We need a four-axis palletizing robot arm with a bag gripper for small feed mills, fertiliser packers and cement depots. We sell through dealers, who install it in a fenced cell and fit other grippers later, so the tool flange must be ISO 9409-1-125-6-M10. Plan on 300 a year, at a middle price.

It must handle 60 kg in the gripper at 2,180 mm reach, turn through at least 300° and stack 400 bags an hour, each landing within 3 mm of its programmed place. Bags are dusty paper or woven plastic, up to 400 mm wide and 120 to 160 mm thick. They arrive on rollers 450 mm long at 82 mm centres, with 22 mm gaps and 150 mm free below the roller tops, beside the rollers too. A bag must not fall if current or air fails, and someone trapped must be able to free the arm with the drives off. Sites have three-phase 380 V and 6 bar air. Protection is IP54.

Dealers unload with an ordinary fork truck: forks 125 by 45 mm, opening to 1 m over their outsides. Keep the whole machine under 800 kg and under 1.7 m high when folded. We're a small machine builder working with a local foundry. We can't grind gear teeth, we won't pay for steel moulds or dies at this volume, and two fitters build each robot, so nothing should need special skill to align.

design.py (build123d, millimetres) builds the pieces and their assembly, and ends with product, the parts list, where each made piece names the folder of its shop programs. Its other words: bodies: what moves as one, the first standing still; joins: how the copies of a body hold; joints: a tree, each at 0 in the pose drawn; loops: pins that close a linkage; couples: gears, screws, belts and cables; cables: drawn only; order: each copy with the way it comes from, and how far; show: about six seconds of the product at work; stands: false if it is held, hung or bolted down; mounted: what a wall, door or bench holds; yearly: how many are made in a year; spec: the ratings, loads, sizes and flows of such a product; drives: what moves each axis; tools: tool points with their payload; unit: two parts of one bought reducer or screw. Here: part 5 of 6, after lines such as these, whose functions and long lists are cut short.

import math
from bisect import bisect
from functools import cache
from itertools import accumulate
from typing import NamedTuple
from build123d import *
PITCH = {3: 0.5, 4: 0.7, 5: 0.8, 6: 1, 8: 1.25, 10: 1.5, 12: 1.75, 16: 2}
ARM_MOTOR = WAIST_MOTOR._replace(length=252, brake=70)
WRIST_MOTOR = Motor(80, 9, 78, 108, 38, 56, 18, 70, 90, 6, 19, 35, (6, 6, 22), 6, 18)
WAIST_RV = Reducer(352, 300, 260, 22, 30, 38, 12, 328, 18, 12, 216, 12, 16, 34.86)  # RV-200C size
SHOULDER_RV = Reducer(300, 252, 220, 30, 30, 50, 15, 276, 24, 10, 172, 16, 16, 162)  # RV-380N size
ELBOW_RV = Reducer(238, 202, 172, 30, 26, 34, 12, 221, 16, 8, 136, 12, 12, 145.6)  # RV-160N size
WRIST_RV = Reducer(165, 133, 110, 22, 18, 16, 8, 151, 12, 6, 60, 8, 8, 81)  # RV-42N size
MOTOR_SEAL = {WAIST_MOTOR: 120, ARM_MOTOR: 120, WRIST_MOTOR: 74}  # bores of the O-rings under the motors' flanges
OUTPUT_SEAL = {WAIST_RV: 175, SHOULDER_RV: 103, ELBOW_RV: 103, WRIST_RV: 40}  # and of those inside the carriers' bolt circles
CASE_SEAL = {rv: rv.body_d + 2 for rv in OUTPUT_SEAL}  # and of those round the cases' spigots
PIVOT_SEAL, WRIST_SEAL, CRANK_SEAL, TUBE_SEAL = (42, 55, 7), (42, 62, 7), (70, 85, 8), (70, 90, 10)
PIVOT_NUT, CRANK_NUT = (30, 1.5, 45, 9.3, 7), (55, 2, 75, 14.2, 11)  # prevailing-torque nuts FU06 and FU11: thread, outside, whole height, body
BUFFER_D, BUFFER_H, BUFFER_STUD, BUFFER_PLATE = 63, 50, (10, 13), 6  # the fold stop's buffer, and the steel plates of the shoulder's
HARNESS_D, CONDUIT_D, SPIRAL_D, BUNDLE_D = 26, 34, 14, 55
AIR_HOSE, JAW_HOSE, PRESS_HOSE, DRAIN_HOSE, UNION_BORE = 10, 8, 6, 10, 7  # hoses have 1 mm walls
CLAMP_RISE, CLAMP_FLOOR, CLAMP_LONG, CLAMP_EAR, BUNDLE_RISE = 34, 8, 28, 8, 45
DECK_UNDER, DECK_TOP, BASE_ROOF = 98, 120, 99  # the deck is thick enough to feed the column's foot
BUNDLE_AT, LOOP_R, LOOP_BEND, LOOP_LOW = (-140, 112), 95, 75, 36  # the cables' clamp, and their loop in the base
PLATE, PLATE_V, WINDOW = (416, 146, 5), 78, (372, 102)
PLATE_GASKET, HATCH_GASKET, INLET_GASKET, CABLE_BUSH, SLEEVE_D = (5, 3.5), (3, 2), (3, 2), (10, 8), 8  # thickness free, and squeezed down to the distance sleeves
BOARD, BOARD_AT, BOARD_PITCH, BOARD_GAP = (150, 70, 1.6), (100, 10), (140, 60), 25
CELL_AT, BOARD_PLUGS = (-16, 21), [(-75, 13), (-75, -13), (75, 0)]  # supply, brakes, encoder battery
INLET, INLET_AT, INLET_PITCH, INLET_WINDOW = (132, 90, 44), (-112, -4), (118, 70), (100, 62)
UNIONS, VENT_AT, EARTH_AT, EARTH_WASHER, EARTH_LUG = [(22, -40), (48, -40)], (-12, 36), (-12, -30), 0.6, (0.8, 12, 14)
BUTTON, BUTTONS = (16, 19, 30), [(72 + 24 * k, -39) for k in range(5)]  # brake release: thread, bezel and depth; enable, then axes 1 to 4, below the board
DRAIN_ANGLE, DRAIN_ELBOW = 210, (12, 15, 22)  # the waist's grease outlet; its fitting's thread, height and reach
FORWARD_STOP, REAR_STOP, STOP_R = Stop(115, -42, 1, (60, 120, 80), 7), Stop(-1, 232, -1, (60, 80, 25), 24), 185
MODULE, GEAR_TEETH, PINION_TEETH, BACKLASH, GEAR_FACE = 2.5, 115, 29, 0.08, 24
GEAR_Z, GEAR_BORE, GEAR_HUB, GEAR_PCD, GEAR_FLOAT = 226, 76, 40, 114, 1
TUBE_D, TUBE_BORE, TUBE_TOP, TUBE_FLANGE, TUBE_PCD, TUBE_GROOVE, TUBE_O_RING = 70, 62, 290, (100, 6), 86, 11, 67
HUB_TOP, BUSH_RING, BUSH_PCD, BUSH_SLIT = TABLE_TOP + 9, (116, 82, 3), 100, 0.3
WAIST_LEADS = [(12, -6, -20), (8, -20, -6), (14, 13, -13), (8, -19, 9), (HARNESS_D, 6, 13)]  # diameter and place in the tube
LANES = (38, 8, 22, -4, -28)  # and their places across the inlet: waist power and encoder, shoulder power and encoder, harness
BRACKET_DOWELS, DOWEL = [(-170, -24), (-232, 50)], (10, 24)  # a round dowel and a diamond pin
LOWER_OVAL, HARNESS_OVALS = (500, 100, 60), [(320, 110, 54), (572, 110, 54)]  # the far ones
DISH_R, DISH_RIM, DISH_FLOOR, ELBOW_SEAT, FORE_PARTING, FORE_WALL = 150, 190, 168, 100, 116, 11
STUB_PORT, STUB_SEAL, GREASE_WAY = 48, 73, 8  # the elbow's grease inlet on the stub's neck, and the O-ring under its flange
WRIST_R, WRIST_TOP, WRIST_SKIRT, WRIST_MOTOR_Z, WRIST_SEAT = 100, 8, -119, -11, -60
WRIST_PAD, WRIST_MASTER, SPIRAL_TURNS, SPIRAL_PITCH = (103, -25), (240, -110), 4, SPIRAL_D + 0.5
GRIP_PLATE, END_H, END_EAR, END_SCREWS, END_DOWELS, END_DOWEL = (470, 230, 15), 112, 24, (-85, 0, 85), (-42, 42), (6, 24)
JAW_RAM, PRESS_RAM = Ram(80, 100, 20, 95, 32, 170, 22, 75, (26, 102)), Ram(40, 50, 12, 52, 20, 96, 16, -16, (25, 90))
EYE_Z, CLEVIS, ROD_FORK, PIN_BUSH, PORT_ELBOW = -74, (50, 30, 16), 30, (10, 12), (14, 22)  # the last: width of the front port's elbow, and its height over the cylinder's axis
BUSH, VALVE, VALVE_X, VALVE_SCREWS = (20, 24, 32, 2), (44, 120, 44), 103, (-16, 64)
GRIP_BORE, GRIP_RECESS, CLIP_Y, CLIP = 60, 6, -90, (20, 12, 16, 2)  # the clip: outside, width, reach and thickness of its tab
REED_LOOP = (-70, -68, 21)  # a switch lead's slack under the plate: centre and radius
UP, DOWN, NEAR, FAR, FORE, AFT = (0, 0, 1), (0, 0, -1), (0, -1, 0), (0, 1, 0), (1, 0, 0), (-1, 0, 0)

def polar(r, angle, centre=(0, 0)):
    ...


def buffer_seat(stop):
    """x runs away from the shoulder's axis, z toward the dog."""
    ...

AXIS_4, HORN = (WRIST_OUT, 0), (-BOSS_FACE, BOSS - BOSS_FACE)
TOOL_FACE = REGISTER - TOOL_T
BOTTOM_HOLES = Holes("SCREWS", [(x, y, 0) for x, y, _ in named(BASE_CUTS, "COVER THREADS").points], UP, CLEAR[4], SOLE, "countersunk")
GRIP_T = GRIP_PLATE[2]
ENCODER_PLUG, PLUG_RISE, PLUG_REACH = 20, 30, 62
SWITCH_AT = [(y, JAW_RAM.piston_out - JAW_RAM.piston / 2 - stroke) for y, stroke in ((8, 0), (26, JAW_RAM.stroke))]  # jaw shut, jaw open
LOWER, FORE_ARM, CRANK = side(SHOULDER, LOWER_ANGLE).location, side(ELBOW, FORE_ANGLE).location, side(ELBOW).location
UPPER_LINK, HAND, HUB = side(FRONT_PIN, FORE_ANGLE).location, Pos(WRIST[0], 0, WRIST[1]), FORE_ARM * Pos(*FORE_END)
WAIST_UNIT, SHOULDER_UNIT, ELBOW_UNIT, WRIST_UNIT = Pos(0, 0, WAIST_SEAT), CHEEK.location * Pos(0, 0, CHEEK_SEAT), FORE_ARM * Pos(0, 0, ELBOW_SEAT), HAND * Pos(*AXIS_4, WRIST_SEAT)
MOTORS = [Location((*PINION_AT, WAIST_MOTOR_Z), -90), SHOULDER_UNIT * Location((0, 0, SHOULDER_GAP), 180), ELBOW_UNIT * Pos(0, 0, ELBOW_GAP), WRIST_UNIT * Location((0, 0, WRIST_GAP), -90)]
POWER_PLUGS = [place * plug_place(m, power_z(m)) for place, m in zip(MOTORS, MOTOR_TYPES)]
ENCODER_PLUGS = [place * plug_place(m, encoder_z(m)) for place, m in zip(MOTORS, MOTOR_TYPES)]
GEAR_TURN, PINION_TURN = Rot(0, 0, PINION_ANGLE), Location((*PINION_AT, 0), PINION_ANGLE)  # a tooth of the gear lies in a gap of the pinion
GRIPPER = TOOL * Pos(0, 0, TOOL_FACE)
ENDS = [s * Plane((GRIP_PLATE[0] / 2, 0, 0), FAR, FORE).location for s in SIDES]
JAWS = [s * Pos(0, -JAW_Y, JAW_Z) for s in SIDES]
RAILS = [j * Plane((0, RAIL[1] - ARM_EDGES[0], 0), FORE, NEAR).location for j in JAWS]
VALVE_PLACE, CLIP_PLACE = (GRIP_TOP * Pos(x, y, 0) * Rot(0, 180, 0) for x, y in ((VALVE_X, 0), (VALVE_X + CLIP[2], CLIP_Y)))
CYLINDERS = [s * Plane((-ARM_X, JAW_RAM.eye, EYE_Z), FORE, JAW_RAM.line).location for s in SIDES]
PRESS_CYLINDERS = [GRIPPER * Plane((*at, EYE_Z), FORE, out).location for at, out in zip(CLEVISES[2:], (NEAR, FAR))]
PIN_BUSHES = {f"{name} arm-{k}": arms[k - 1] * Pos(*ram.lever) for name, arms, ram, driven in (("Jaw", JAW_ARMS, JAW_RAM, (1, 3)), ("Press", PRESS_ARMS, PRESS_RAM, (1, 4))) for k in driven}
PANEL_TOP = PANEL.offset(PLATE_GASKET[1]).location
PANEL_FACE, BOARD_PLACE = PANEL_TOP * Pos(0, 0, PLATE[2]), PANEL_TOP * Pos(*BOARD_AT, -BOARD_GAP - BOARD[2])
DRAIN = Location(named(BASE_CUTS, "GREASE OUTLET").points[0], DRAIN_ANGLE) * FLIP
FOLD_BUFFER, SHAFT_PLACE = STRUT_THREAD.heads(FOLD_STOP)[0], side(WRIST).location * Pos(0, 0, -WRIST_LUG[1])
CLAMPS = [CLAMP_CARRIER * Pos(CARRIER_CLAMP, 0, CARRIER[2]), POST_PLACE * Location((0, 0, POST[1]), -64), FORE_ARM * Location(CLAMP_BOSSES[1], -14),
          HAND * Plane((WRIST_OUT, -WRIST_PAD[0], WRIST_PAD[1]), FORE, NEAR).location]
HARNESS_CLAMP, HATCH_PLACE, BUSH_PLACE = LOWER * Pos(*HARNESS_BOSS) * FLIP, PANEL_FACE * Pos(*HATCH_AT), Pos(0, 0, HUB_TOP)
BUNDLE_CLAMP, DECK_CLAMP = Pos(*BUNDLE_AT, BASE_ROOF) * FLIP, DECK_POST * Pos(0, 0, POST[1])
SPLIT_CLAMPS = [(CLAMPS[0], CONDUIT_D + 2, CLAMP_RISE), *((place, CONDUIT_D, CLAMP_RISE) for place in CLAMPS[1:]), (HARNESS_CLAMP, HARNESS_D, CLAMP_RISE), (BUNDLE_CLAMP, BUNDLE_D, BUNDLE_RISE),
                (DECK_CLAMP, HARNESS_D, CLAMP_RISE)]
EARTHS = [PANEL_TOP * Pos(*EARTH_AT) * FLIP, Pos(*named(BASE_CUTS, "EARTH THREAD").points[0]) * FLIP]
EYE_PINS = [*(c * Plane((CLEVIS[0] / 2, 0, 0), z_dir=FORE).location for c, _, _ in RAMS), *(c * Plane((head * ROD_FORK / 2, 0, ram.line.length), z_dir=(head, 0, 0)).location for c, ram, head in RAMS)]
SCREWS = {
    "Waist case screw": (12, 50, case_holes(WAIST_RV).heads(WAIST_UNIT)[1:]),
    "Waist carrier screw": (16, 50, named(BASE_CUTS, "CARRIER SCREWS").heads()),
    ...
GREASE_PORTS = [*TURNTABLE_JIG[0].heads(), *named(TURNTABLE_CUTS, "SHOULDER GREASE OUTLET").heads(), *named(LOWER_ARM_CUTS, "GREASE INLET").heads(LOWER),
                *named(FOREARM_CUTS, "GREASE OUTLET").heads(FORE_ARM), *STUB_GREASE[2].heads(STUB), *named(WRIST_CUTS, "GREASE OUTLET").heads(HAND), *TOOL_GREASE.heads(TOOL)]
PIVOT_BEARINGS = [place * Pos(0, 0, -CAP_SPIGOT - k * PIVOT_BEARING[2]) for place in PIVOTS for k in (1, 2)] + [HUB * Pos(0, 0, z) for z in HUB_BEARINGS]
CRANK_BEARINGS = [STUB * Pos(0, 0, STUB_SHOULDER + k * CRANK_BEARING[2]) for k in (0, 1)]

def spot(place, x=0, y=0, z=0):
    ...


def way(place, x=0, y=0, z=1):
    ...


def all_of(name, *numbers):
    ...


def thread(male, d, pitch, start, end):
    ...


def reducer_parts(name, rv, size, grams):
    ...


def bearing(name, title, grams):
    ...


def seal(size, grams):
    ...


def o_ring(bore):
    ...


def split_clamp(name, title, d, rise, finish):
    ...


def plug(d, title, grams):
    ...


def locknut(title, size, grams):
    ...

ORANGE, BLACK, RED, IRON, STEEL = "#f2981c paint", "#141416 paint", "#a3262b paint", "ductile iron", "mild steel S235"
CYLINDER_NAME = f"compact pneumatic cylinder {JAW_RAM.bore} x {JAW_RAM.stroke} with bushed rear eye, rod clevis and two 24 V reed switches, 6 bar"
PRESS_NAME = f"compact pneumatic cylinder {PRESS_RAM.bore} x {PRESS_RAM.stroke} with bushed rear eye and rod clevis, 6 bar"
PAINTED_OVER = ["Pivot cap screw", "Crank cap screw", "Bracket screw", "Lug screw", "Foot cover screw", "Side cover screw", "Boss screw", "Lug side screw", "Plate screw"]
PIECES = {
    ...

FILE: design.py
    **reducer_parts("Waist", WAIST_RV, "RV-200C", 55600), **reducer_parts("Shoulder", SHOULDER_RV, "RV-380N", 44000),
    **reducer_parts("Elbow", ELBOW_RV, "RV-160N", 22100), **reducer_parts("Wrist", WRIST_RV, "RV-42N", 6300),
    **bearing("Pivot", "tapered roller bearing 32007, 35 x 62 x 18, of a matched pair", 230), **bearing("Crank", "tapered roller bearing 32012, 60 x 95 x 23, of a matched pair", 590), **bearing("Gear", "ball bearing 6818, 90 x 115 x 13", 280),
    "Tube seal": seal(TUBE_SEAL, 35), "Crank seal": seal(CRANK_SEAL, 25), "Pivot seal": seal(PIVOT_SEAL, 10), "Wrist seal": seal(WRIST_SEAL, 16),
    "Motor O-ring": o_ring(MOTOR_SEAL[ARM_MOTOR]), "Wrist motor O-ring": o_ring(MOTOR_SEAL[WRIST_MOTOR]), "Tube O-ring": o_ring(TUBE_O_RING), "Stub O-ring": o_ring(STUB_SEAL),
    **{f"{name} O-ring": o_ring(bore) for name, bore in zip(("Waist", "Shoulder", "Elbow", "Wrist"), CASE_SEAL.values())},
    **{f"{name} output O-ring": o_ring(bore) for name, bore in zip(("Waist", "Shoulder", "Elbow", "Wrist"), OUTPUT_SEAL.values())},
    **{f"{name} sleeve": {"bought": f"steel distance sleeve {bore} x {SLEEVE_D} x {gasket[1]}", "finish": "zinc steel", "grams": round(0.25 * gasket[1], 1)}
       for name, bore, gasket in (("Plate", 5.3, PLATE_GASKET), ("Hatch", 4.3, HATCH_GASKET), ("Inlet", 5.3, INLET_GASKET), ("Bush", 5.3, CABLE_BUSH))},
    "Tine washer": {"bought": "large washer ISO 7093, 6.4 x 18 x 1.6", "finish": "zinc steel", "grams": 3},
    "Motor key": {"bought": "parallel key DIN 6885 A 10 x 8 x 56", "finish": "steel", "grams": 34}, "Wrist key": {"bought": "parallel key DIN 6885 A 6 x 6 x 22", "finish": "steel", "grams": 6},
    "Pivot locknut": locknut("prevailing-torque bearing locknut FU06, M30 x 1.5, with spring ring", PIVOT_NUT, 50),
    "Crank locknut": locknut("prevailing-torque bearing locknut FU11, M55 x 2, with spring ring", CRANK_NUT, 180),
    "Power plug": plug(ARM_MOTOR.plug_d, "keyed angled motor plug, 6 poles, 630 V 46 A", 130), "Wrist plug": plug(WRIST_MOTOR.plug_d, "keyed angled motor plug, 6 poles, 630 V 14 A", 50),
    "Encoder plug": plug(ENCODER_PLUG, "keyed angled shielded encoder plug, 10 poles", 60),
    "Multipole inlet": {"bought": "heavy-duty multipole connector, bulkhead housing with two levers, 12 x 40 A and 48 x 10 A contacts and earth", "finish": "#7c7f84 paint", "grams": 750},
    **{name: {"bought": f"bulkhead push-on union for 10 x 8 hose, M14 x 1, with {more}", "finish": "nickel", "grams": 25, "threads": [thread(True, 14, 1, (0, 0, 0), (0, 0, -12))]}
       for name, more in (("Air union", "sealing ring"), ("Drain union", "sealing ring and blanking cap"))},
    "Drain elbow": {"bought": "swivel elbow M12 for 10 x 8 hose, with sealing ring", "finish": "nickel", "grams": 40, "threads": [thread(True, DRAIN_ELBOW[0], PITCH[DRAIN_ELBOW[0]], (0, 0, 0), (0, 0, -10))]},
    "Union nut": {"bought": "bulkhead nut M14 x 1", "finish": "nickel", "grams": 4, "threads": [thread(False, 14, 1, (0, 0, 0), (0, 0, 4))]},
    "Vent": {"bought": "membrane breather vent M20 x 1.5, with sealing ring", "finish": "black plastic", "grams": 12, "threads": [thread(True, 20, 1.5, (0, 0, 0), (0, 0, -12))]},
    "Vent nut": {"bought": "bulkhead nut M20 x 1.5", "finish": "black plastic", "grams": 2, "threads": [thread(False, 20, 1.5, (0, 0, 0), (0, 0, 4))]},
    "Release button": {"bought": "sealed pushbutton 16 mm, IP65, 24 V 3 A, with guard bezel and sealing ring, marked for enabling or with its axis", "finish": "black plastic", "grams": 15,
                       "threads": [thread(True, BUTTON[0], 1, (0, 0, 0), (0, 0, -12))]},
    "Button nut": {"bought": "panel nut M16 x 1", "finish": "nickel", "grams": 2, "threads": [thread(False, BUTTON[0], 1, (0, 0, 0), (0, 0, 4))]},
    "Earth lock washer": {"bought": "serrated lock washer DIN 6798 A 5.3", "finish": "zinc steel", "grams": 0.3}, "Earth nut": {"bought": "ISO4032 M5"},
    "Earth lug": {"bought": "angled ring lug M5 for a 6 mm2 earth wire, crimped", "finish": "tin", "material": "copper", "grams": 3},
    "Board spacer": {"bought": "hexagon spacer M3 x 25, male and female", "finish": "brass", "grams": 5,
                     "threads": [thread(True, 3, 0.5, (0, 0, 0), (0, 0, -PLATE[2])), thread(False, 3, 0.5, (0, 0, BOARD_GAP), (0, 0, BOARD_GAP - 8))]},
    "Grease nipple": {"bought": "grease nipple DIN 71412 A M6", "finish": "zinc steel", "grams": 3, "threads": [thread(True, 6, 1, (0, 0, 0), (0, 0, -5))]},
    "Grease plug": {"bought": "ISO4026 M8x10"},  # with thread sealant
    **{name: {"bought": "ISO2338 {}x{}".format(*size)} for name, size in (("Tool dowel", DOWEL), ("Bracket dowel", DOWEL), ("End dowel", END_DOWEL))},
    **{name: {"bought": "hardened diamond locating pin {} x {}, shank m6, head f7".format(*size), "finish": "steel", "grams": grams}
       for name, size, grams in (("Bracket diamond pin", DOWEL, 12), ("End diamond pin", END_DOWEL, 4))},
    "Pin nut": {"bought": "ISO7040 M8"}, "Bottom cover screw": {"bought": "ISO10642 M4x8"},
    **{name: {"bought": f"shoulder screw ISO 7379, 10 x {length}, M8", "finish": "blackened steel", "grams": 14 + 0.6 * length, "threads": [thread(True, 8, PITCH[8], (0, 0, -length), (0, 0, -length - 13))]}
       for name, length in (("Clevis pin", CLEVIS[0]), ("Rod pin", ROD_FORK))},
    "Lifting pin": {"bought": "ISO2338 20x70", "finish": ORANGE},
    "Buffer": {"bought": f"polyurethane buffer {BUFFER_D} x {BUFFER_H}, 95 Shore A, on a steel plate with M10 stud", "finish": "black plastic", "grams": 290,
               "threads": [thread(True, BUFFER_STUD[0], PITCH[BUFFER_STUD[0]], (0, 0, 0), (0, 0, -BUFFER_STUD[1]))]},
    **{name: {"bought": "polyurethane block buffer {} x {} x {}, 90 Shore A, bonded to a steel plate".format(*stop.size), "finish": "black plastic", "grams": grams}
       for name, stop, grams in (("Shoulder buffer", FORWARD_STOP, 990), ("Rear buffer", REAR_STOP, 350))},
    "Stop bush": {"bought": "polyurethane spring bush 32 x 56 x 52, 90 Shore A", "finish": "#f2981c plastic", "grams": 105},
    **split_clamp("Crank clamp", "split sliding clamp for 34 mm conduit", CONDUIT_D + 2, CLAMP_RISE, "black plastic"),
    **split_clamp("Conduit clamp", "ribbed split clamp for 34 mm conduit", CONDUIT_D, CLAMP_RISE, "grey plastic"),
    **split_clamp("Harness clamp", f"ribbed split clamp for a {HARNESS_D} mm harness", HARNESS_D, CLAMP_RISE, "black plastic"),
    **split_clamp("Bundle clamp", "foam-lined split clamp for a 55 mm bundle", BUNDLE_D, BUNDLE_RISE, "black plastic"),
    "Lead clip": {"bought": f"rubber-lined P-clip DIN 3016, {SPIRAL_D} mm", "finish": "zinc steel", "grams": 10},
    "Jaw bush": {"bought": "flanged bronze bush 20 x 24 x 17", "finish": "bronze", "grams": 24},
    "Press bush": {"bought": "flanged bronze bush 25 x 30 x 17, oil-impregnated", "finish": "bronze", "grams": 38},
    "Rod pin bush": {"bought": "PTFE-lined steel bush ISO 3547, 10 x 12 x 15", "finish": "tin", "grams": 4},
    "Press cylinder barrel": {"bought": PRESS_NAME, "finish": "aluminium", "grams": 520}, "Press cylinder rod": {"bought": PRESS_NAME, "finish": "steel", "grams": 320},
    "Cylinder barrel": {"bought": CYLINDER_NAME, "finish": "aluminium", "grams": 2250}, "Cylinder rod": {"bought": CYLINDER_NAME, "finish": "steel", "grams": 1000},
    "Solenoid valve": {"bought": "block of two 5/2 solenoid valves, 1,100 l/min, 24 V 3 W each, one spring return and one detented, with inlet check valve, two pressure switches, twin push-in outlets, "
                                 "silencers, and one keyed socket for air, coils and switches", "finish": "aluminium", "grams": 620},
    **{name: {"bought": f"ISO4762 M{d}x{length}", **({"finish": ORANGE} if name in PAINTED_OVER else {})} for name, (d, length, _) in SCREWS.items()},
}


def one(*names):
    return [f"{name}-1" for name in names]


def motor(name, k=1):
    return [f"{name} motor {part}-{k}" for part in ("stator", "brake", "encoder")]


def rings(name, k):
    return [f"{name} bearing inner-{k}", f"{name} bearing outer-{k}"]


def eye(k):
    """What turns with the housing of link pivot k."""
    return [*all_of("Pivot bearing outer", 2 * k - 1, 2 * k), f"Pivot seal-{k}", f"Pivot cap-{k}", f"Grease nipple-{k}", *all_of("Pivot cap screw", *range(4 * k - 3, 4 * k + 1))]


def pin(k):
    """What is locked with the pin of link pivot k."""
    return [f"Link pin-{k}", *all_of("Pivot bearing inner", 2 * k - 1, 2 * k), f"Pivot spacer-{k}", f"Pivot locknut-{k}"]


def clamp(name, k, number):
    """Both halves of split clamp number, with the cap's screws."""
    return [f"{name} clamp-{k}", f"{name} clamp cap-{k}", *all_of("Clamp cap screw", 2 * number - 1, 2 * number)]


def sets(*names):
    return [copy for name in names for copy in all_of(name)]


def jaw(k):
    return [*all_of("Jaw arm", 2 * k - 1, 2 * k), *all_of("Jaw bush", 2 * k - 1, 2 * k), f"Rod pin bush-{k}", f"Jaw rail-{k}", *all_of("Rail screw", *range(4 * k - 3, 4 * k + 1)),
            *(copy for name in ("Tine", "Tine washer", "Tine screw") for copy in all_of(name, *range(8 * k - 7, 8 * k + 1)))]


def presser(k):
    return [*all_of("Press arm", 2 * k - 1, 2 * k), *all_of("Press bush", 2 * k - 1, 2 * k), f"Rod pin bush-{k + 2}", f"Press plate-{k}", f"Press pad-{k}", *all_of("Press plate screw", *range(4 * k - 3, 4 * k + 1))]


BODIES = {
    "base": ["Base-1"],
    "turntable": [*one("Turntable", "Waist reducer case", "Waist O-ring", "Gear bearing outer", "Tube seal", "Link bracket", "Rear lug", "Lifting pin", "Lifting roller", "Shoulder reducer case", "Shoulder O-ring"),
                  *one("Cable bush", "Bush ring"), *all_of("Bush sleeve", 1, 2, 3, 4), *sets("Bush screw"),
                  *motor("Waist"), *motor("Arm", 1), *all_of("Motor O-ring", 1, 2), *all_of("Power plug", 1, 2), *all_of("Encoder plug", 1, 2), *all_of("Grease plug", 1, 2, 3), *eye(1),
                  *one("Shoulder buffer", "Rear buffer", "Bracket dowel", "Bracket diamond pin"), "Clamp post-2", *clamp("Harness", 2, 7),
                  *sets("Waist case screw", "Waist motor screw", "Shoulder case screw", "Shoulder motor screw", "Bracket screw", "Lug screw", "Lug side screw", "Boss screw", "Buffer screw", "Deck post screw")],
    "centre gear": [*one("Centre gear", "Waist reducer sun", "Gear bearing inner"), *sets("Centre gear screw")],
    "waist rotor": one("Waist motor rotor", "Motor key", "Waist pinion", "Pinion washer", "Pinion screw"),
    "shoulder rotor": ["Arm motor rotor-1", "Motor key-2", "Shoulder input gear-1", "Input gear screw-1"],
    "lower arm": [*one("Lower arm", "Shoulder reducer carrier", "Foot cover", "Fold stop", "Buffer", "Elbow reducer carrier", "Stub shaft", "Stub O-ring", "Crank locknut", "Shoulder output O-ring", "Elbow output O-ring"), *clamp("Harness", 1, 5),
                  *all_of("Crank bearing inner", 1, 2), *all_of("Grease plug", 4, 6), *sets("Shoulder carrier screw", "Foot cover screw", "Fold stop screw", "Harness clamp screw", "Elbow carrier screw")],
    "elbow rotor": ["Arm motor rotor-2", "Motor key-3", "Elbow input gear-1", "Input gear screw-2"],
    "forearm": [*one("Forearm", "Elbow reducer case", "Elbow O-ring", "Wrist seal", "Clamp post", "Raise stop pin"), "Stop bush-2", *motor("Arm", 2), "Motor O-ring-3", "Power plug-3", "Encoder plug-3",
                *clamp("Conduit", 1, 2), *clamp("Conduit", 2, 3), "Grease plug-5", *all_of("Pivot bearing outer", 9, 10), "Pivot cap-5", "Grease nipple-5", *all_of("Pivot cap screw", 17, 18, 19, 20),
                *sets("Elbow case screw", "Elbow motor screw", "Post screw", "Forearm clamp screw")],
    "crank": [*one("Bell crank", "Crank seal", "Crank cap", "Clamp carrier"), *clamp("Crank", 1, 1), "Grease nipple-6", *all_of("Crank bearing outer", 1, 2), *pin(2), *pin(3),
              *sets("Crank cap screw", "Clamp carrier screw", "Crank clamp screw")],
    "rear link": ["Rear link-1", *pin(1), *eye(2)],
    "upper link": ["Upper link-1", *eye(3), *eye(4)],
    "wrist": [*one("Wrist housing", "Wrist shaft", "Wrist sleeve", "Wrist reducer case", "Wrist O-ring", "Wrist motor O-ring", "Wrist plug"), *motor("Wrist"), "Encoder plug-4", *pin(4), "Pivot spacer-5", "Pivot locknut-5",
              *all_of("Pivot bearing inner", 9, 10), "Grease plug-7", *clamp("Conduit", 3, 4), *sets("Wrist case screw", "Wrist motor screw", "Wrist shaft screw", "Wrist clamp screw")],
    "wrist rotor": one("Wrist motor rotor", "Wrist key", "Wrist input gear", "Wrist gear screw"),
    "gripper": [*one("Tool flange", "Wrist reducer carrier", "Wrist output O-ring", "Tool dowel", "Centring ring", "Gripper plate", "Solenoid valve", "Lead clip"), *all_of("End dowel", 1, 2), *all_of("End diamond pin", 1, 2),
                "Grease plug-8", *all_of("End plate", 1, 2), *all_of("Jaw shaft", 1, 2), *(f"{name}-{k}" for name in ("Cylinder clevis", "Clevis pin", "Pin nut", "Press spacer") for k in range(1, 5)),
                *sets("Flange screw", "Gripper screw", "End plate screw", "Jaw shaft screw", "Clevis screw", "Valve screw", "Clip screw")],
    **{f"jaw {k}": jaw(k) for k in (1, 2)}, **{f"barrel {k}": [f"Cylinder barrel-{k}"] for k in (1, 2)}, **{f"rod {k}": [f"Cylinder rod-{k}", f"Rod pin-{k}", f"Pin nut-{k + 4}"] for k in (1, 2)},
    **{f"presser {k}": presser(k) for k in (1, 2)}, **{f"press barrel {k}": [f"Press cylinder barrel-{k}"] for k in (1, 2)},
    **{f"press rod {k}": [f"Press cylinder rod-{k}", f"Rod pin-{k + 2}", f"Pin nut-{k + 6}"] for k in (1, 2)},
}
HOUSINGS = one("Link bracket", "Rear link", "Upper link", "Upper link", "Forearm")
JOINS = [
    *[[f"Pivot bearing outer-{k}", HOUSINGS[(k - 1) // 2], "press"] for k in range(1, 11)],
    *[[f"Pivot bearing inner-{k}", f"Link pin-{(k + 1) // 2}", "press"] for k in range(1, 9)],
    *[[f"Pivot seal-{k}", HOUSINGS[k - 1], "press"] for k in range(1, 5)],
    *[[f"Crank bearing {ring}-{k}", seat, "press"] for k in (1, 2) for ring, seat in (("outer", "Bell crank-1"), ("inner", "Stub shaft-1"))],
    *[[*one(a, b), "press"] for a, b in (("Wrist seal", "Forearm"), ("Crank seal", "Bell crank"), ("Tube seal", "Turntable"), ("Stop pin", "Base"), ("Raise stop pin", "Forearm"),
                                         ("Gear bearing inner", "Centre gear"), ("Lifting pin", "Rear lug"), ("Tool dowel", "Gripper plate"))],
    *[[f"{name} bush-{k}", f"{name} arm-{k}", "press"] for name in ("Jaw", "Press") for k in range(1, 5)], *[[f"Rod pin bush-{k}", arm, "press"] for k, arm in enumerate(PIN_BUSHES, 1)],
    *[[f"Press pad-{k}", f"Press plate-{k}", "glue"] for k in (1, 2)], ["Stop bush-2", "Raise stop pin-1", "glue"],
    *[[copy, "Turntable-1", "press"] for copy in one("Bracket dowel", "Bracket diamond pin")], *[[f"{name}-{k}", "Gripper plate-1", "press"] for name in ("End dowel", "End diamond pin") for k in (1, 2)],
    *[[f"Fork pocket-{k}", f"Pocket sole-{k}", "weld"] for k in range(1, 5)],  # MAG fillet welds
]

def hinge(name, on, moves, place, axis, **more):
    return {"name": name, "type": "hinge", "on": on, "moves": moves, "at": spot(place), "axis": list(axis), **more}


# The controller ties elbow to shoulder: the forearm stays between 10 degrees above level and 113 below, so that neither parallelogram comes within 15 degrees
# of lying flat. Each range here stands alone, the elbow's against the lower arm, and so takes in poses that the controller refuses
# Four pins set the zeros in the pose as drawn. Beyond its range the waist meets its stop pin at 171 degrees each way. The other stops, struck at full speed with 60 kg, rotor and fall included:
#   shoulder forward, met at 115: 1.9 kJ, 37 mm of the buffer's 80 at 102 kN; weight alone presses it with 18 kN, 2.6 MPa, and with the drive's peak 66 kN, 10 MPa
#   shoulder back, met at -1: 640 J, 12.5 mm of 25 at 102 kN, which ends at -5
#   elbow folding, met at -1.5: 650 J, 22 mm of 50 at 60 kN; weight and the drive's peak press it with 8 kN, 2.6 MPa
#   forearm raised: the pin on its far side meets the upper link's eye 12.5 degrees above level, whatever the shoulder's angle, and stops it 8 degrees before the parallelogram lies flat
JOINTS = [
    hinge("waist", "base", "turntable", WAIST_UNIT, UP, range=[-165, 165]),
    hinge("shoulder", "turntable", "lower arm", SHOULDER_UNIT, FAR, range=[0, 112], after={"elbow": 30}),
    hinge("elbow", "lower arm", "forearm", ELBOW_UNIT, NEAR, range=[0, 123], after={"shoulder": 92}),
    hinge("wrist pin", "forearm", "wrist", HUB * Pos(0, 0, FORE_PARTING), NEAR),
    hinge("flange", "wrist", "gripper", WRIST_UNIT, UP, range=[-360, 360]),
    hinge("crank pivot", "lower arm", "crank", CRANK_BEARINGS[1], NEAR),
    hinge("rear link pivot", "turntable", "rear link", PIVOT_BEARINGS[0], NEAR),
    hinge("upper link pivot", "crank", "upper link", PIVOT_BEARINGS[4], NEAR),
    hinge("centre gear", "turntable", "centre gear", Pos(0, 0, GEAR_Z), UP),
    *[hinge(f"{name} rotor", on, f"{name} rotor", place, axis) for name, on, place, axis in
      zip(("waist", "shoulder", "elbow", "wrist"), ("turntable", "turntable", "forearm", "wrist"), MOTORS, (UP, FAR, NEAR, UP))],
    *[hinge(f"jaw {k}", "gripper", f"jaw {k}", JAWS[k - 1], way(JAWS[k - 1], -1, 0, 0)) for k in (1, 2)],
    *[hinge(f"cylinder eye {k}", "gripper", f"barrel {k}", CYLINDERS[k - 1], FORE) for k in (1, 2)],
    *[{"name": f"grip {k}", "type": "slide", "on": f"barrel {k}", "moves": f"rod {k}", "at": spot(CYLINDERS[k - 1], z=150), "axis": way(CYLINDERS[k - 1], z=-1), "range": [0, JAW_RAM.stroke]} for k in (1, 2)],
    *[hinge(f"presser {k}", "gripper", f"presser {k}", JAWS[k - 1], way(JAWS[k - 1], -1, 0, 0)) for k in (1, 2)],
    *[hinge(f"press eye {k}", "gripper", f"press barrel {k}", place, FORE) for k, place in enumerate(PRESS_CYLINDERS, 1)],
    *[{"name": f"press {k}", "type": "slide", "on": f"press barrel {k}", "moves": f"press rod {k}", "at": spot(place, z=90), "axis": way(place, z=-1), "range": [0, PRESS_RAM.stroke]} for k, place in enumerate(PRESS_CYLINDERS, 1)],
]


def put(copies, come=None, travel=60):
    return {"put": [copies] if isinstance(copies, str) else list(copies), **({"from": list(come), "travel": travel} if come else {})}


def drive(name, *numbers, travel=0):
    """Screws go in along their own axis."""
    d, length, places = SCREWS[name]
    return put(all_of(name, *numbers), way(places[numbers[0] - 1 if numbers else 0]), travel or length + 2 * d)


def group(name, *steps):
    return {"group": name, "steps": list(steps)}


def input_gear(name, screw, k, place):
    return [put(f"{name} input gear-1", way(place, z=-1), 80), drive(screw, k)]


def motor_group(kind, k, key, place):
    return [put([*motor(kind, k), f"{kind} motor rotor-{k}"]), put(key, way(place, 1, 0, 0), 12)]


def reducer(name):
    return one(f"{name} reducer case", f"{name} reducer carrier")


def fill_eye(k):
    return [put(f"Pivot seal-{k}", NEAR), put(rings("Pivot", 2 * k), NEAR), put(rings("Pivot", 2 * k - 1), NEAR), put(f"Pivot spacer-{k}", FAR, 25)]


def close_pivot(k, nut):
    return [put(f"Pivot locknut-{k}", nut, 30), put(f"Pivot cap-{k}", NEAR, 20), drive("Pivot cap screw", *range(4 * k - 3, 4 * k + 1)), put(f"Grease nipple-{k}", NEAR, 15)]


def close_eye(k):
    return [put(f"Link pin-{k}", NEAR, 130), *close_pivot(k, FAR)]


def fit_clamp(name, k, number, screw, travel=0):
    """The lower half is screwed on, the harness is laid in, and the cap closes over it."""
    come = way(SPLIT_CLAMPS[number - 1][0])
    return [put(f"{name} clamp-{k}", come, travel or 20), drive(screw, travel=travel), put(f"{name} clamp cap-{k}", come, travel or 20), drive("Clamp cap screw", 2 * number - 1, 2 * number, travel=travel)]


def arm_group(name, k, come):
    arm = f"{name} arm-{k}"
    return group(f"{name.lower()} arm {k}", put(arm), put(f"{name} bush-{k}", come, 25), *(put(f"Rod pin bush-{n}", come, 25) for n, driven in enumerate(PIN_BUSHES, 1) if driven == arm))


def jaw_group(k):
    out, along = way(RAILS[k - 1]), way(JAWS[k - 1], 1, 0, 0)
    back, inward, first, second, tines = [-v for v in along], [-v for v in out], 2 * k - 1, 2 * k, range(8 * k - 7, 8 * k + 1)
    return [arm_group("Jaw", first, along), arm_group("Jaw", second, back), arm_group("Press", first, back), arm_group("Press", second, along),
            group(f"press plate {k}", put(f"Press plate-{k}"), put(f"Press pad-{k}", DOWN, 10)),
            group(f"jaw {k}", put(f"Jaw shaft-{k}"), put(f"@press arm {first}", back, 170), put(f"@press arm {second}", along, 170), put(f"@press plate {k}", UP, 30),
                  drive("Press plate screw", 4 * k - 3, 4 * k - 2), drive("Press plate screw", 4 * k - 1, 4 * k), put(f"Press spacer-{first}", back, 150), put(f"Press spacer-{second}", along, 150),
                  put(f"@jaw arm {first}", back, 80), put(f"@jaw arm {second}", along, 80), put(f"Jaw rail-{k}", inward, 60),
                  drive("Rail screw", *range(4 * k - 3, 4 * k + 1)), put(all_of("Tine", *tines), inward, 30), put(all_of("Tine washer", *tines), out, 10), drive("Tine screw", *tines))]


def pin_and_nut(name, k, place):
    return [put(f"{name}-{k}", way(EYE_PINS[place - 1]), 70), put(f"Pin nut-{place}", way(EYE_PINS[place - 1], z=-1), 16)]


OUT, IN = way(PANEL_TOP), way(PANEL_TOP, z=-1)
ORDER = [
    put("Base-1"), put("Rating plate-1", NEAR, 240), drive("Rating plate screw", travel=240), put("Side cover-1", NEAR, 190), drive("Side cover screw", travel=190),
    *[step for k in range(1, 5) for step in (group(f"pocket {k}", put(f"Pocket sole-{k}"), put(f"Fork pocket-{k}", UP, 20)), put(f"@pocket {k}", UP, 40))], drive("Pocket screw", travel=100),
    put("Stop bush-1", UP, 20), put("Stop pin-1", UP, 120), put("Waist output O-ring-1", UP),
    group("waist reducer", put([*reducer("Waist"), "Waist reducer sun-1"]), put("Centre gear-1", UP), drive("Centre gear screw"), put(rings("Gear", 1), UP, 20)),
    group("turntable", put("Turntable-1"), put(all_of("Grease plug", 1, 2), UP, 30), put("Grease plug-3", NEAR, 30), drive("Boss screw"), put(one("Bracket dowel", "Bracket diamond pin"), UP, 20),
          put("Shoulder buffer-1", way(buffer_seat(FORWARD_STOP).location), 20), drive("Buffer screw", 1, 2, travel=110), put("Rear buffer-1", way(buffer_seat(REAR_STOP).location), 20), drive("Buffer screw", 3, 4, travel=55),
          put("Tube seal-1", DOWN, 130), put("Waist O-ring-1", DOWN), put("@waist reducer", DOWN, 130), drive("Waist case screw")),
    put("@turntable", UP, 120), drive("Waist carrier screw"), group("tube", put("Cable tube-1"), put("Tube O-ring-1", UP, 200)), put("@tube", DOWN, 310), drive("Tube screw"),
    put("Drain elbow-1", DOWN, 120), put("Earth lock washer-2", DOWN, 110), put("Earth lug-2", DOWN, 110), drive("Base earth screw", travel=120), *fit_clamp("Bundle", 1, 6, "Bundle clamp screw", 130),
    put("Cable bush-1", UP, 380), put(all_of("Bush sleeve", 1, 2, 3, 4), UP, 380), put("Bush ring-1", UP, 380), drive("Bush screw", travel=380),
    put("Shoulder O-ring-1", FAR, 20), put(reducer("Shoulder"), FAR, 120), drive("Shoulder case screw"),
    group("shoulder motor", *motor_group("Arm", 1, "Motor key-2", MOTORS[1]), *input_gear("Shoulder", "Input gear screw", 1, MOTORS[1])),
    put("Motor O-ring-2", NEAR, 20), put("@shoulder motor", NEAR, 160), drive("Shoulder motor screw", travel=360),
    group("lower arm", put("Lower arm-1"), put(one("Shoulder output O-ring", "Elbow output O-ring"), NEAR, 130), put("Grease plug-4", FAR, 40), put("Stub O-ring-1", FAR, 80)),
    put("@lower arm", FAR, 250), drive("Shoulder carrier screw"), put("Foot cover-1", FAR, 20), drive("Foot cover screw"), *fit_clamp("Harness", 1, 5, "Harness clamp screw"),
    put("Clamp post-2", UP, 20), *fit_clamp("Harness", 2, 7, "Deck post screw"),
    group("elbow motor", *motor_group("Arm", 2, "Motor key-3", MOTORS[2]), *input_gear("Elbow", "Input gear screw", 2, MOTORS[2])),
    group("raise stop", put("Raise stop pin-1"), put("Stop bush-2", NEAR, 270)),
    # Both wrist bearings are pressed in with the bare hub on the anvil. A dummy shaft keeps the sleeve in line between them, until the wrist's shaft pushes it out.
    group("forearm", put("Forearm-1"), put("@raise stop", FAR, 80), put("Grease plug-5", way(GREASE_PORTS[4]), 40),
          put(rings("Pivot", 9), FAR), put("Wrist sleeve-1", NEAR, 200), put(rings("Pivot", 10), NEAR), put("Wrist seal-1", FAR, 20), put("Pivot spacer-5", FAR, 25),
          put("Elbow O-ring-1", FAR, 20), put(reducer("Elbow"), FAR, 100), drive("Elbow case screw"), put("Motor O-ring-3", NEAR, 40), put("@elbow motor", NEAR, 180), drive("Elbow motor screw", travel=360)),
    put("@forearm", NEAR, 150), put("Stub shaft-1", FAR), drive("Elbow carrier screw"), put("Grease plug-6", way(GREASE_PORTS[5]), 30),
    group("crank", put("Bell crank-1"), put("Crank seal-1", FAR, 80), put(rings("Crank", 1), FAR, 80), put(rings("Crank", 2), FAR, 80)),
    put("@crank", FAR, 110), put("Crank locknut-1", FAR, 40), put("Crank cap-1", FAR, 30), drive("Crank cap screw"), put("Grease nipple-6", FAR, 15),
    group("wrist motor", *motor_group("Wrist", 1, "Wrist key-1", MOTORS[3]), *input_gear("Wrist", "Wrist gear screw", 1, MOTORS[3])),
    group("wrist", put("Wrist housing-1"), put("Wrist O-ring-1", DOWN, 70), put(reducer("Wrist"), DOWN, 110), drive("Wrist case screw", travel=80), put("Grease plug-7", UP, 40),
          put("Wrist motor O-ring-1", UP, 40), put("Wrist shaft-1", FAR, 280), drive("Wrist shaft screw")),
    put("@wrist", FAR, 280), *close_pivot(5, NEAR),
    group("bracket", put("Link bracket-1"), *fill_eye(1)), {"put": ["@bracket"], "path": [[0, 0, DOWEL[1] / 2 + 2], [0, -130, 0]]}, drive("Bracket screw"),
    group("rear link", put("Rear link-1"), *fill_eye(2)), put("@rear link", AFT, 200), *close_eye(1), *close_eye(2),
    group("upper link", put("Upper link-1"), *fill_eye(3), *fill_eye(4)), put("@upper link", UP, 200), *close_eye(3), *close_eye(4),
    put("@wrist motor", UP, 110), drive("Wrist motor screw", travel=170), group("flange", put("Tool flange-1"), put("Wrist output O-ring-1", UP, 10), put("Grease plug-8", DOWN, 30)), put("@flange", DOWN, 30), drive("Flange screw"),
    group("waist motor", *motor_group("Waist", 1, "Motor key-1", PINION_TURN), put("Waist pinion-1", DOWN, 100), put("Pinion washer-1", DOWN), drive("Pinion screw")),
    put("Motor O-ring-1", UP, 20), put("@waist motor", UP, 140), drive("Waist motor screw", travel=280),
    put("Rear lug-1", AFT, 30), drive("Lug screw", travel=130), put("Lifting roller-1", AFT), put("Lifting pin-1", NEAR, 80), drive("Lug side screw"),
    group("fold stop", put("Fold stop-1"), put("Buffer-1", way(FOLD_BUFFER), 25)), put("@fold stop", NEAR, 120), drive("Fold stop screw"),
    put("Clamp carrier-1", FAR, 20), drive("Clamp carrier screw"), *fit_clamp("Crank", 1, 1, "Crank clamp screw"),
    put("Clamp post-1", NEAR, 20), *fit_clamp("Conduit", 1, 2, "Post screw"), *fit_clamp("Conduit", 2, 3, "Forearm clamp screw"), *fit_clamp("Conduit", 3, 4, "Wrist clamp screw"),
    *[put(name, way(place), 16) for k in range(4) for name, place in ((f"Power plug-{k + 1}" if k < 3 else "Wrist plug-1", POWER_PLUGS[k]), (f"Encoder plug-{k + 1}", ENCODER_PLUGS[k]))],
    group("panel", put("Connector plate-1"), put("Inlet gasket-1", OUT, 10), put(all_of("Inlet sleeve", 1, 2, 3, 4), OUT, 10), put("Multipole inlet-1", OUT, 30), drive("Inlet screw", travel=70),
          put(one("Air union", "Drain union", "Vent"), OUT, 20), put([*all_of("Union nut", 1, 2), "Vent nut-1"], IN, 20),
          put(all_of("Release button", *range(1, 6)), OUT, 40), put(all_of("Button nut", *range(1, 6)), IN, 35),
          drive("Earth stud"), put("Earth lock washer-1", IN, 12), put("Earth lug-1", IN, 12), put("Earth nut-1", IN, 12), put(all_of("Board spacer", 1, 2, 3, 4), IN, 10), put("Battery board-1", IN, 20), drive("Board screw"),
          put("Hatch gasket-1", OUT, 10), put(all_of("Hatch sleeve", 1, 2), OUT, 10), put("Battery hatch-1", OUT, 10), drive("Hatch screw")),
    put("Plate gasket-1", OUT, 10), put(all_of("Plate sleeve", *range(1, 9)), OUT, 10), put("@panel", OUT), drive("Plate screw"),
    put("Bottom cover-1", DOWN, 20), put(all_of("Bottom cover screw", *range(1, len(BOTTOM_HOLES.points) + 1)), DOWN, 15),
    *jaw_group(1), *jaw_group(2),
    *[group(f"cylinder {n}", put(f"Cylinder clevis-{n}"), put([f"{name} barrel-{k}", f"{name} rod-{k}"], DOWN, 40), *pin_and_nut("Clevis pin", n, n))
      for n, (name, k) in enumerate(((name, k) for name in ("Cylinder", "Press cylinder") for k in (1, 2)), 1)],
    group("gripper", put("Gripper plate-1"), put(one("Tool dowel", "Centring ring"), UP, 20), put(one("End dowel", "End diamond pin"), FORE, 20), put(["End dowel-2", "End diamond pin-2"], AFT, 20),
          put(one("Solenoid valve", "Lead clip"), DOWN, 20), drive("Valve screw"), drive("Clip screw"), *(put(f"@cylinder {n}", DOWN, 40) for n in (3, 4, 1, 2)), drive("Clevis screw"), put(["@jaw 1", "@jaw 2"], DOWN, 80),
          *(step for n in range(1, 5) for step in pin_and_nut("Rod pin", n, n + 4)),
          *(step for k in (1, 2) for step in (put(f"End plate-{k}", way(ENDS[k - 1]), 30), drive("End plate screw", 3 * k - 2, 3 * k - 1, 3 * k), drive("Jaw shaft screw", 2 * k - 1, 2 * k)))),
    put("@gripper", DOWN, 30), drive("Gripper screw"),
]


def cable(d, finish, *points):
    """points: (body, place) or (body, place, direction); a direction left out follows the neighbours."""
    at = [Vector(p[1]) for p in points]
    ways = [Vector(p[2]) if len(p) > 2 else (at[k + 1] - at[k]).normalized() + (at[k] - at[k - 1]).normalized() for k, p in enumerate(points)]
    return {"d": d, "finish": finish, "through": [[p[0], [round(v, 1) for v in a], [round(v, 3) for v in w.normalized()]] for p, a, w in zip(points, at, ways)]}


def on(body, place, point, heading=None):
    return (body, spot(place, *point), *([way(place, *heading)] if heading else []))


def into_plug(body, place):
    return on(body, place, (0, PLUG_REACH, PLUG_RISE), (0, -1, 0))


def into_lug(place):
    return on("base", place, (-EARTH_LUG[1], 0, EARTH_LUG[2] - 6), (0, 0, -1))


def breakout(k):
    """Where a cable's sheath begins, behind the inlet. Its brake or battery pairs don't go to the inlet, but from here to the board."""
    return on("base", PANEL_TOP, (INLET_AT[0] + LANES[k], INLET_AT[1], -70), (0, 0, -1))


def up_the_waist(k):
    """From its breakout to the clamp under the deck, loosely round the cable room, and up the tube to its hole in the bush.
    Nothing holds it in the 1.3 m between clamp and bush, so the waist's 165 degrees twist it by 128 degrees a metre; the cables are made for 180."""
    (d, x, y), high, wide = WAIST_LEADS[k], BASE_ROOF - BUNDLE_RISE, BUNDLE_AT[1] / 2 + LOOP_R
    lying = lambda at, heading, z: ("base", (*polar(y, heading + 90, at), z - x), (*polar(1, heading), 0))
    rising = lambda t: ("base", (polar(LOOP_BEND + x, t - 90)[0] - LOOP_BEND, y, LOOP_LOW + LOOP_BEND + polar(LOOP_BEND + x, t - 90)[1]), (polar(1, t)[0], 0, polar(1, t)[1]))
    return [breakout(k), *(lying((BUNDLE_AT[0] + way * CLAMP_LONG / 2, BUNDLE_AT[1]), 0, high) for way in (-1, 1)),
            *(lying(polar(wide, 90 - t, (0, BUNDLE_AT[1] - wide)), -t, high) for t in range(0, 181, 45)),
            *(lying(polar(LOOP_R, -90 - t, (-LOOP_BEND, -LOOP_R)), 180 - t, LOOP_LOW + 10 * (t == 0)) for t in range(0, 180, 45)), *(rising(t) for t in (0, 45, 90)),
            *(("turntable", (x, y, z), UP) for z in (TUBE_TOP - 6, HUB_TOP + CABLE_BUSH[0] + 2))]


def brake_lead(k, pin):
    """From the board's brake plug into cable k."""
    x, y = BOARD_PLUGS[1]
    return [on("base", BOARD_PLACE, (x, y + pin, 6), (-1, 0, 0)), on("base", PANEL_TOP, (INLET_AT[0] + LANES[k] + 40, INLET_AT[1] + pin - 17, -30), (-1, 0, 0)), breakout(k)]


def battery_lead(k, pin):
    """From the board's battery plug, round the back of the board, into cable k."""
    x, y = BOARD_PLUGS[2]
    return [on("base", BOARD_PLACE, (x, y + pin, 5), (1, 0, 0)), on("base", BOARD_PLACE, (x + 15, y + pin, -10), (0, 0, -1)), on("base", BOARD_PLACE, (x, y + pin, -25), (-1, 0, 0)),
            on("base", PANEL_TOP, (INLET_AT[0] + LANES[k] + 26, INLET_AT[1] + pin + 8, -48), (-1, 0, 0)), breakout(k)]


def past_the_cheek(z):
    return [("turntable", (44, -76, z), NEAR), ("turntable", (44, -136, z), NEAR)]


def through_clamp(body, place):
    return [on(body, place, (way * CLAMP_LONG / 2, 0, CLAMP_RISE), (1, 0, 0)) for way in (-1, 1)]


def out_of_conduit(y, z):
    return on("wrist", CLAMPS[3], (CLAMP_LONG / 2, y, CLAMP_RISE + z), (1, 0, 0))


def spiral():
    """Four turns round the wrist's skirt, which guides them. At the flange's 360 degrees they close to five turns of radius 110, or open to three of 183."""
    r, last = WRIST_PAD[0] + CLAMP_RISE, WRIST_SEAT - WRIST_RV.out + TOOL_FACE + SPIRAL_D / 2 + 1
    first = last + (SPIRAL_TURNS - 0.5) * SPIRAL_PITCH
    pitch = lambda k: 2 * (WRIST_PAD[1] - 6 - first) if k < 4 else SPIRAL_PITCH
    return [on("wrist" if k < 4 * SPIRAL_TURNS else "gripper", HAND, (*polar(r, 45 * k - 90, AXIS_4), first - (k - 4) / 8 * pitch(k)), (*polar(1, 45 * k), -pitch(k) / (2 * math.pi * r))) for k in range(1, 8 * SPIRAL_TURNS)]


def from_valve(y, z):
    """An outlet in the valves' inner side."""
    return on("gripper", GRIPPER, (VALVE_X - VALVE[0] / 2, y, z), AFT)


def under_plate(*points):
    return [on("gripper", GRIPPER, p) for p in points]


def rear_port(k):
    return on(f"barrel {k}", CYLINDERS[k - 1], (JAW_RAM.size / 2, -24, JAW_RAM.start + 16), AFT)


def front_port(k):
    return on(f"barrel {k}", CYLINDERS[k - 1], ((JAW_RAM.size + PORT_ELBOW[0]) / 2, PORT_ELBOW[1], JAW_RAM.start + JAW_RAM.length), DOWN)


def press_port(k, along):
    return on(f"press barrel {k}", PRESS_CYLINDERS[k - 1], (PRESS_RAM.size / 2, 0, PRESS_RAM.start + along), AFT)


def reed(k, n):
    """A switch's lead leaves toward the rear eye."""
    return on(f"barrel {k}", CYLINDERS[k - 1], (JAW_RAM.size / 2 + 2, SWITCH_AT[n][0], SWITCH_AT[n][1] - 13), UP)


def reed_loop():
    """The switch beside the valves is too near for a straight lead. This one leaves under their socket, and takes the cylinder's swing in three quarters of a turn."""
    y, z, r = REED_LOOP
    return [on("gripper", GRIPPER, (VALVE_X, y + r, -GRIP_T - 29), DOWN),
            *(on("gripper", GRIPPER, (VALVE_X + 8 * k, *polar(r, -90 * k, (y, z))), (0.2, *polar(1, -90 * k - 90))) for k in (1, 2, 3))]


GREY, SILVER, AIR = "#c9c9c6 plastic", "#aeb1b5 plastic", "#2f62b5 plastic"
BREAKOUT = on("forearm", FORE_ARM, (122, 220, 286), (0.42, -0.88, 0.22))
CONDUIT_START = on("crank", CRANK, (129, 30, -359), (0.89, 0.24, 0.38))  # 295 behind the sliding clamp, of which the lowest pick draws 200
# The harness bows out along the shoulder's axis: 660 lies free between two clamps that are 237 apart with the arm back and 445 with it forward, and bends no tighter than R 80
SHOULDER_LOOP = [("turntable", (139, 322, 441), (0.94, -0.06, 0.33)), on("lower arm", LOWER, (18, -29, -247), (0.33, -0.45, 0.83))]
ELBOW_LOOP = [on("lower arm", LOWER, (657, 15, -111), (0.73, 0.36, -0.58)), on("lower arm", LOWER, (788, 53, -306), (0.29, -0.64, -0.71))]  # it bows out in the same way behind the elbow, and feeds the conduit
CABLES = [
    cable(12, GREY, *up_the_waist(0), ("turntable", (3, -22, 381), (0.65, -0.19, 0.74)), *past_the_cheek(418), ("turntable", (62, -215, 436), (0.24, -0.88, 0.42)), ("turntable", (58, -278, 476), (-0.64, -0.61, 0.46)),
          into_plug("turntable", POWER_PLUGS[0])),
    cable(8, GREY, *up_the_waist(1), ("turntable", (-10, -22, 396), (0.49, -0.35, 0.8)), *past_the_cheek(434), ("turntable", (64, -215, 490)), ("turntable", (56, -282, 552)), into_plug("turntable", ENCODER_PLUGS[0])),
    cable(14, GREY, *up_the_waist(2), ("turntable", (26, -27, 361), (0.51, -0.48, 0.72)), *past_the_cheek(384), ("turntable", (62, -210, 368), (0.33, -0.9, -0.3)), ("turntable", (88, -283, 357), (0.14, -0.93, 0.35)),
          into_plug("turntable", POWER_PLUGS[1])),
    cable(8, GREY, *up_the_waist(3), ("turntable", (3, -9, 364), (0.48, -0.57, 0.66)), *past_the_cheek(402), ("turntable", (58, -230, 388)), ("turntable", (70, -330, 366)), ("turntable", (88, -408, 372)), into_plug("turntable", ENCODER_PLUGS[1])),
    cable(HARNESS_D, SILVER, *up_the_waist(4), ("turntable", (-1, 41, 376), (-0.19, 0.68, 0.71)), *through_clamp("turntable", DECK_CLAMP), *SHOULDER_LOOP, *through_clamp("lower arm", HARNESS_CLAMP),
          on("lower arm", LOWER, (HARNESS_OVALS[0][0], 0, -53), (0.57, 0, 0.82)), on("lower arm", LOWER, (450, 0, 3), (1, 0, 0.08)), on("lower arm", LOWER, (HARNESS_OVALS[1][0], 0, -42), (0.82, 0.06, -0.57)),
          *ELBOW_LOOP, CONDUIT_START),
    cable(CONDUIT_D, SILVER, CONDUIT_START, on("crank", CRANK, (219, 80, -241), (0.15, 0.58, 0.8)), *through_clamp("crank", CLAMPS[0]), on("crank", CRANK, (196, 322, -135), (0, 0.65, 0.76)), on("crank", CRANK, (194, 380, -10)),
          on("forearm", CRANK, (190, 312, 180)), BREAKOUT, *through_clamp("forearm", CLAMPS[1]),
          on("forearm", FORE_ARM, (275, 4, 262), (0.78, -0.23, -0.58)), on("forearm", FORE_ARM, (430, 26, 204), (0.97, 0.18, -0.18)), *through_clamp("forearm", CLAMPS[2]),
          on("forearm", FORE_ARM, (770, -26, 186), (0.81, -0.55, 0.21)), on("forearm", FORE_ARM, (878, -80, 250), (0.87, -0.27, 0.41)), on("forearm", FORE_ARM, (1030, -66, 248), (0.8, 0.42, -0.43)),
          *through_clamp("wrist", CLAMPS[3])),
    cable(14, GREY, BREAKOUT, on("forearm", FORE_ARM, (126, 140, 338)), into_plug("forearm", POWER_PLUGS[2])),
    cable(8, GREY, BREAKOUT, on("forearm", FORE_ARM, (134, 160, 350)), on("forearm", FORE_ARM, (126, 122, 440)), into_plug("forearm", ENCODER_PLUGS[2])),
    cable(8, GREY, out_of_conduit(7, -6), on("wrist", HAND, (312, -124, -4), (0.92, 0.18, 0.36)), on("wrist", HAND, (338, -98, 34)), into_plug("wrist", POWER_PLUGS[3])),
    cable(6, GREY, out_of_conduit(7, 6), on("wrist", HAND, (324, -134, 12)), on("wrist", HAND, (350, -100, 78)), into_plug("wrist", ENCODER_PLUGS[3])),
    cable(SPIRAL_D, AIR, out_of_conduit(-6, 0), *spiral(), on("gripper", GRIPPER, (-10, -158, 6), (0.94, -0.32, -0.12)), on("gripper", GRIPPER, (67, -156, -10), (0.85, 0.49, -0.21)),
          *(on("gripper", CLIP_PLACE, (CLIP[2], y, CLIP[0] / 2), (0, 1, 0)) for y in (-CLIP[1] / 2, CLIP[1] / 2)), on("gripper", VALVE_PLACE, (0, -61, CLIP[0] / 2), (0, 1, 0))),
    cable(JAW_HOSE, AIR, from_valve(4, -38), on("gripper", GRIPPER, (-50, 26, -97), AFT), rear_port(1)),
    cable(JAW_HOSE, AIR, from_valve(-28, -36), *under_plate((30, -70, -38), (-20, -150, -40)), on("gripper", GRIPPER, (-82, -174, -40), AFT), front_port(1)),
    cable(JAW_HOSE, AIR, from_valve(26, -46), *under_plate((52, 13, -58), (52, -13, -84)), on("gripper", GRIPPER, (81, -26, -96), FORE), rear_port(2)),
    cable(JAW_HOSE, AIR, from_valve(76, -36), on("gripper", GRIPPER, (40, 120, -38), FAR), on("gripper", GRIPPER, (84, 170, -38), FORE), front_port(2)),
    *[cable(PRESS_HOSE, AIR, from_valve(y, z), press_port(k, along)) for k, y, z, along in ((1, -12, -40, 8), (1, -28, -50, PRESS_RAM.length - 8), (2, 40, -50, 8), (2, 60, -50, PRESS_RAM.length - 8))],
    *[cable(3, "black rubber", on("gripper", VALVE_PLACE, (way * 12, y, 16), (way, 0, 0)), *under_plate(*via), reed(k, n)) for k, n, way, y, via in (
        (1, 0, 1, -54, [(0, -48, -29), (-105, -42, -29)]), (1, 1, 1, -44, [(50, -44, -29), (-35, -35, -30), (-70, 46, -30), (-112, 52, -29)]),
        (2, 0, -1, -44, [(130, -34, -52), (130, -6, -62), (130, 30, -64)]))],
    cable(3, "black rubber", *reed_loop(), reed(2, 1)),
    cable(AIR_HOSE, AIR, on("base", PANEL_TOP, (*UNIONS[0], -6), (0, 0, -1)), ("base", (-380, -6, 22)), ("base", (-310, 80, 20)), ("base", (-230, 124, 34)), up_the_waist(4)[1]),
    cable(DRAIN_HOSE, "black rubber", on("base", DRAIN, (DRAIN_ELBOW[2], 0, DRAIN_ELBOW[1]), FORE), ("base", (-190, -100, 80)), on("base", PANEL_TOP, (*UNIONS[1], -12), UP)),
    cable(6, "black rubber", on("base", PANEL_TOP, (INLET_AT[0] + 44, INLET_AT[1] + 18, -16), (0, 0, -1)), on("base", PANEL_TOP, (-33, 18, -47), (1, 0.1, 0)), on("base", BOARD_PLACE, (*BOARD_PLUGS[0], 6), (1, 0, 0))),
    *[cable(d, GREY, on("base", PANEL_TOP, (INLET_AT[0] + LANES[k], INLET_AT[1], -16), (0, 0, -1)), breakout(k)) for k, (d, _, _) in enumerate(WAIST_LEADS)],
    *[cable(d, "black rubber", *brake_lead(k, pin)) for d, k, pin in ((4, 0, 8), (4, 2, 3), (6, 4, -4))],
    *[cable(3, "black rubber", *battery_lead(k, pin)) for k, pin in ((1, -5), (3, 0), (4, 5))],
    *[cable(3, "black rubber", on("base", PANEL_TOP, (x, y, PLATE[2] - BUTTON[2]), (0, 0, -1)), on("base", PANEL_TOP, (x, y + 13, -41), (0, 1, 0)), on("base", BOARD_PLACE, (x - BOARD_AT[0], -23, -2), (0, 0, 1)))
      for x, y in BUTTONS],  # from the release buttons to the back of the board
    cable(4, "#86b52c plastic", on("base", PANEL_TOP, (INLET_AT[0] + 44, INLET_AT[1] - 20, -16), (0, 0, -1)), on("base", PANEL_TOP, (-46, -27, -40)), into_lug(EARTHS[0])),
    cable(4, "#86b52c plastic", on("base", PANEL_TOP, (INLET_AT[0] + 34, INLET_AT[1] - 20, -16), (0, 0, -1)), ("base", (-235, 58, 44)), ("base", (-116, 44, 50)), into_lug(EARTHS[1])),
]
OPEN, SHUT = {"grip 1": JAW_RAM.stroke, "grip 2": JAW_RAM.stroke}, {"grip 1": 0, "grip 2": 0}
PRESSED, RAISED = {"press 1": 30, "press 2": 30}, {"press 1": 0, "press 2": 0}
product = {
    "name": "Four-axis palletizing robot, 60 kg, with bag gripper", "yearly": 300, "pieces": PIECES, "bodies": BODIES, "joins": JOINS, "joints": JOINTS,
    "loops": [{"between": ["rear link", "crank"], "at": spot(PIVOT_BEARINGS[2]), "axis": list(NEAR)}, {"between": ["upper link", "wrist"], "at": spot(PIVOT_BEARINGS[6]), "axis": list(NEAR)},
              *[{"between": [f"rod {k}", f"jaw {k}"], "at": spot(CYLINDERS[k - 1], z=JAW_RAM.line.length), "axis": list(FORE)} for k in (1, 2)],
              *[{"between": [f"press rod {k}", f"presser {k}"], "at": spot(PRESS_CYLINDERS[k - 1], z=PRESS_RAM.line.length), "axis": list(FORE)} for k in (1, 2)]],
    "couples": [{"follows": "centre gear", "drive": "waist", "ratio": -WAIST_RV.ratio, "between": one("Waist reducer sun", "Waist reducer carrier"), "unit": True},
                {"follows": "waist rotor", "drive": "centre gear", "ratio": -GEAR_TEETH / PINION_TEETH, "between": one("Waist pinion", "Centre gear")},
                *[{"follows": f"{name.lower()} rotor", "drive": joint, "ratio": ratio, "between": one(f"{name} input gear", f"{name} reducer carrier"), "unit": True}
                  for name, joint, ratio in (("Shoulder", "shoulder", SHOULDER_RV.ratio), ("Elbow", "elbow", -ELBOW_RV.ratio), ("Wrist", "flange", WRIST_RV.ratio))]],
    # rated: the lesser of the reducer's rating and motor x ratio x 0.75 to 0.8; speed at 3,000 rpm (4,000 at the wrist)
    # With 60 kg in the gripper, weight asks 3,390 N m of the shoulder at full reach, and 1,430 of the elbow, where the forearm is level.
    # At 6 bar each presser is pulled with 686 N x 92 mm = 63 N m, and bears on the bag with 450 N. Its rubber (friction 0.6) and the tines (0.3) then hold a 60 kg bag lengthwise with 990 N,
    # against 620 N in a swing at full speed and reach, and 790 N when the waist brakes hardest. The pads reach down to a bag 100 thick.
    # At 5.5 bar each cylinder holds its jaw with 2,760 N x 101 mm = 279 N m, where a bag 400 wide asks up to 214. Bag and presser open it with 86 N m at rest, and with 159 when the bag is lifted at 1.5 g and swung at full speed and reach.
    # The 9 m of 8 mm bore pass 1,300 normal litres a minute, and 840 with the valve, where the jaws need 800 at 190 mm a second and full pressure; they stand at 5.5 bar within 0.9 s.
    # The jaws' valve has a spring, the pressers' a detent: with the check valve they keep their hold if current or air fails. The arm moves only when both reed switches say shut and both pressure switches 5.5 bar.
    "drives": [{"joint": "waist", "by": one("Waist motor stator", "Waist motor rotor"), "rated": 1900, "peak": 4600, "speed": 125, "brake": True},
               {"joint": "shoulder", "by": one("Arm motor stator", "Arm motor rotor"), "rated": 3600, "peak": 9000, "speed": 110, "brake": True},
               {"joint": "elbow", "by": ["Arm motor stator-2", "Arm motor rotor-2"], "rated": 1600, "peak": 4000, "speed": 120, "brake": True},
               {"joint": "flange", "by": one("Wrist motor stator", "Wrist motor rotor"), "rated": 200, "peak": 600, "speed": 290, "brake": True},
               *[{"joint": f"grip {k}", "by": [f"Cylinder barrel-{k}", f"Cylinder rod-{k}"], "rated": 2400, "peak": 2980, "speed": 190} for k in (1, 2)],
               *[{"joint": f"press {k}", "by": [f"Press cylinder barrel-{k}", f"Press cylinder rod-{k}"], "rated": 550, "peak": 680, "speed": 300} for k in (1, 2)]],
    "tools": [{"on": "Tool flange-1", "at": spot(GRIPPER), "payload_kg": 60}],
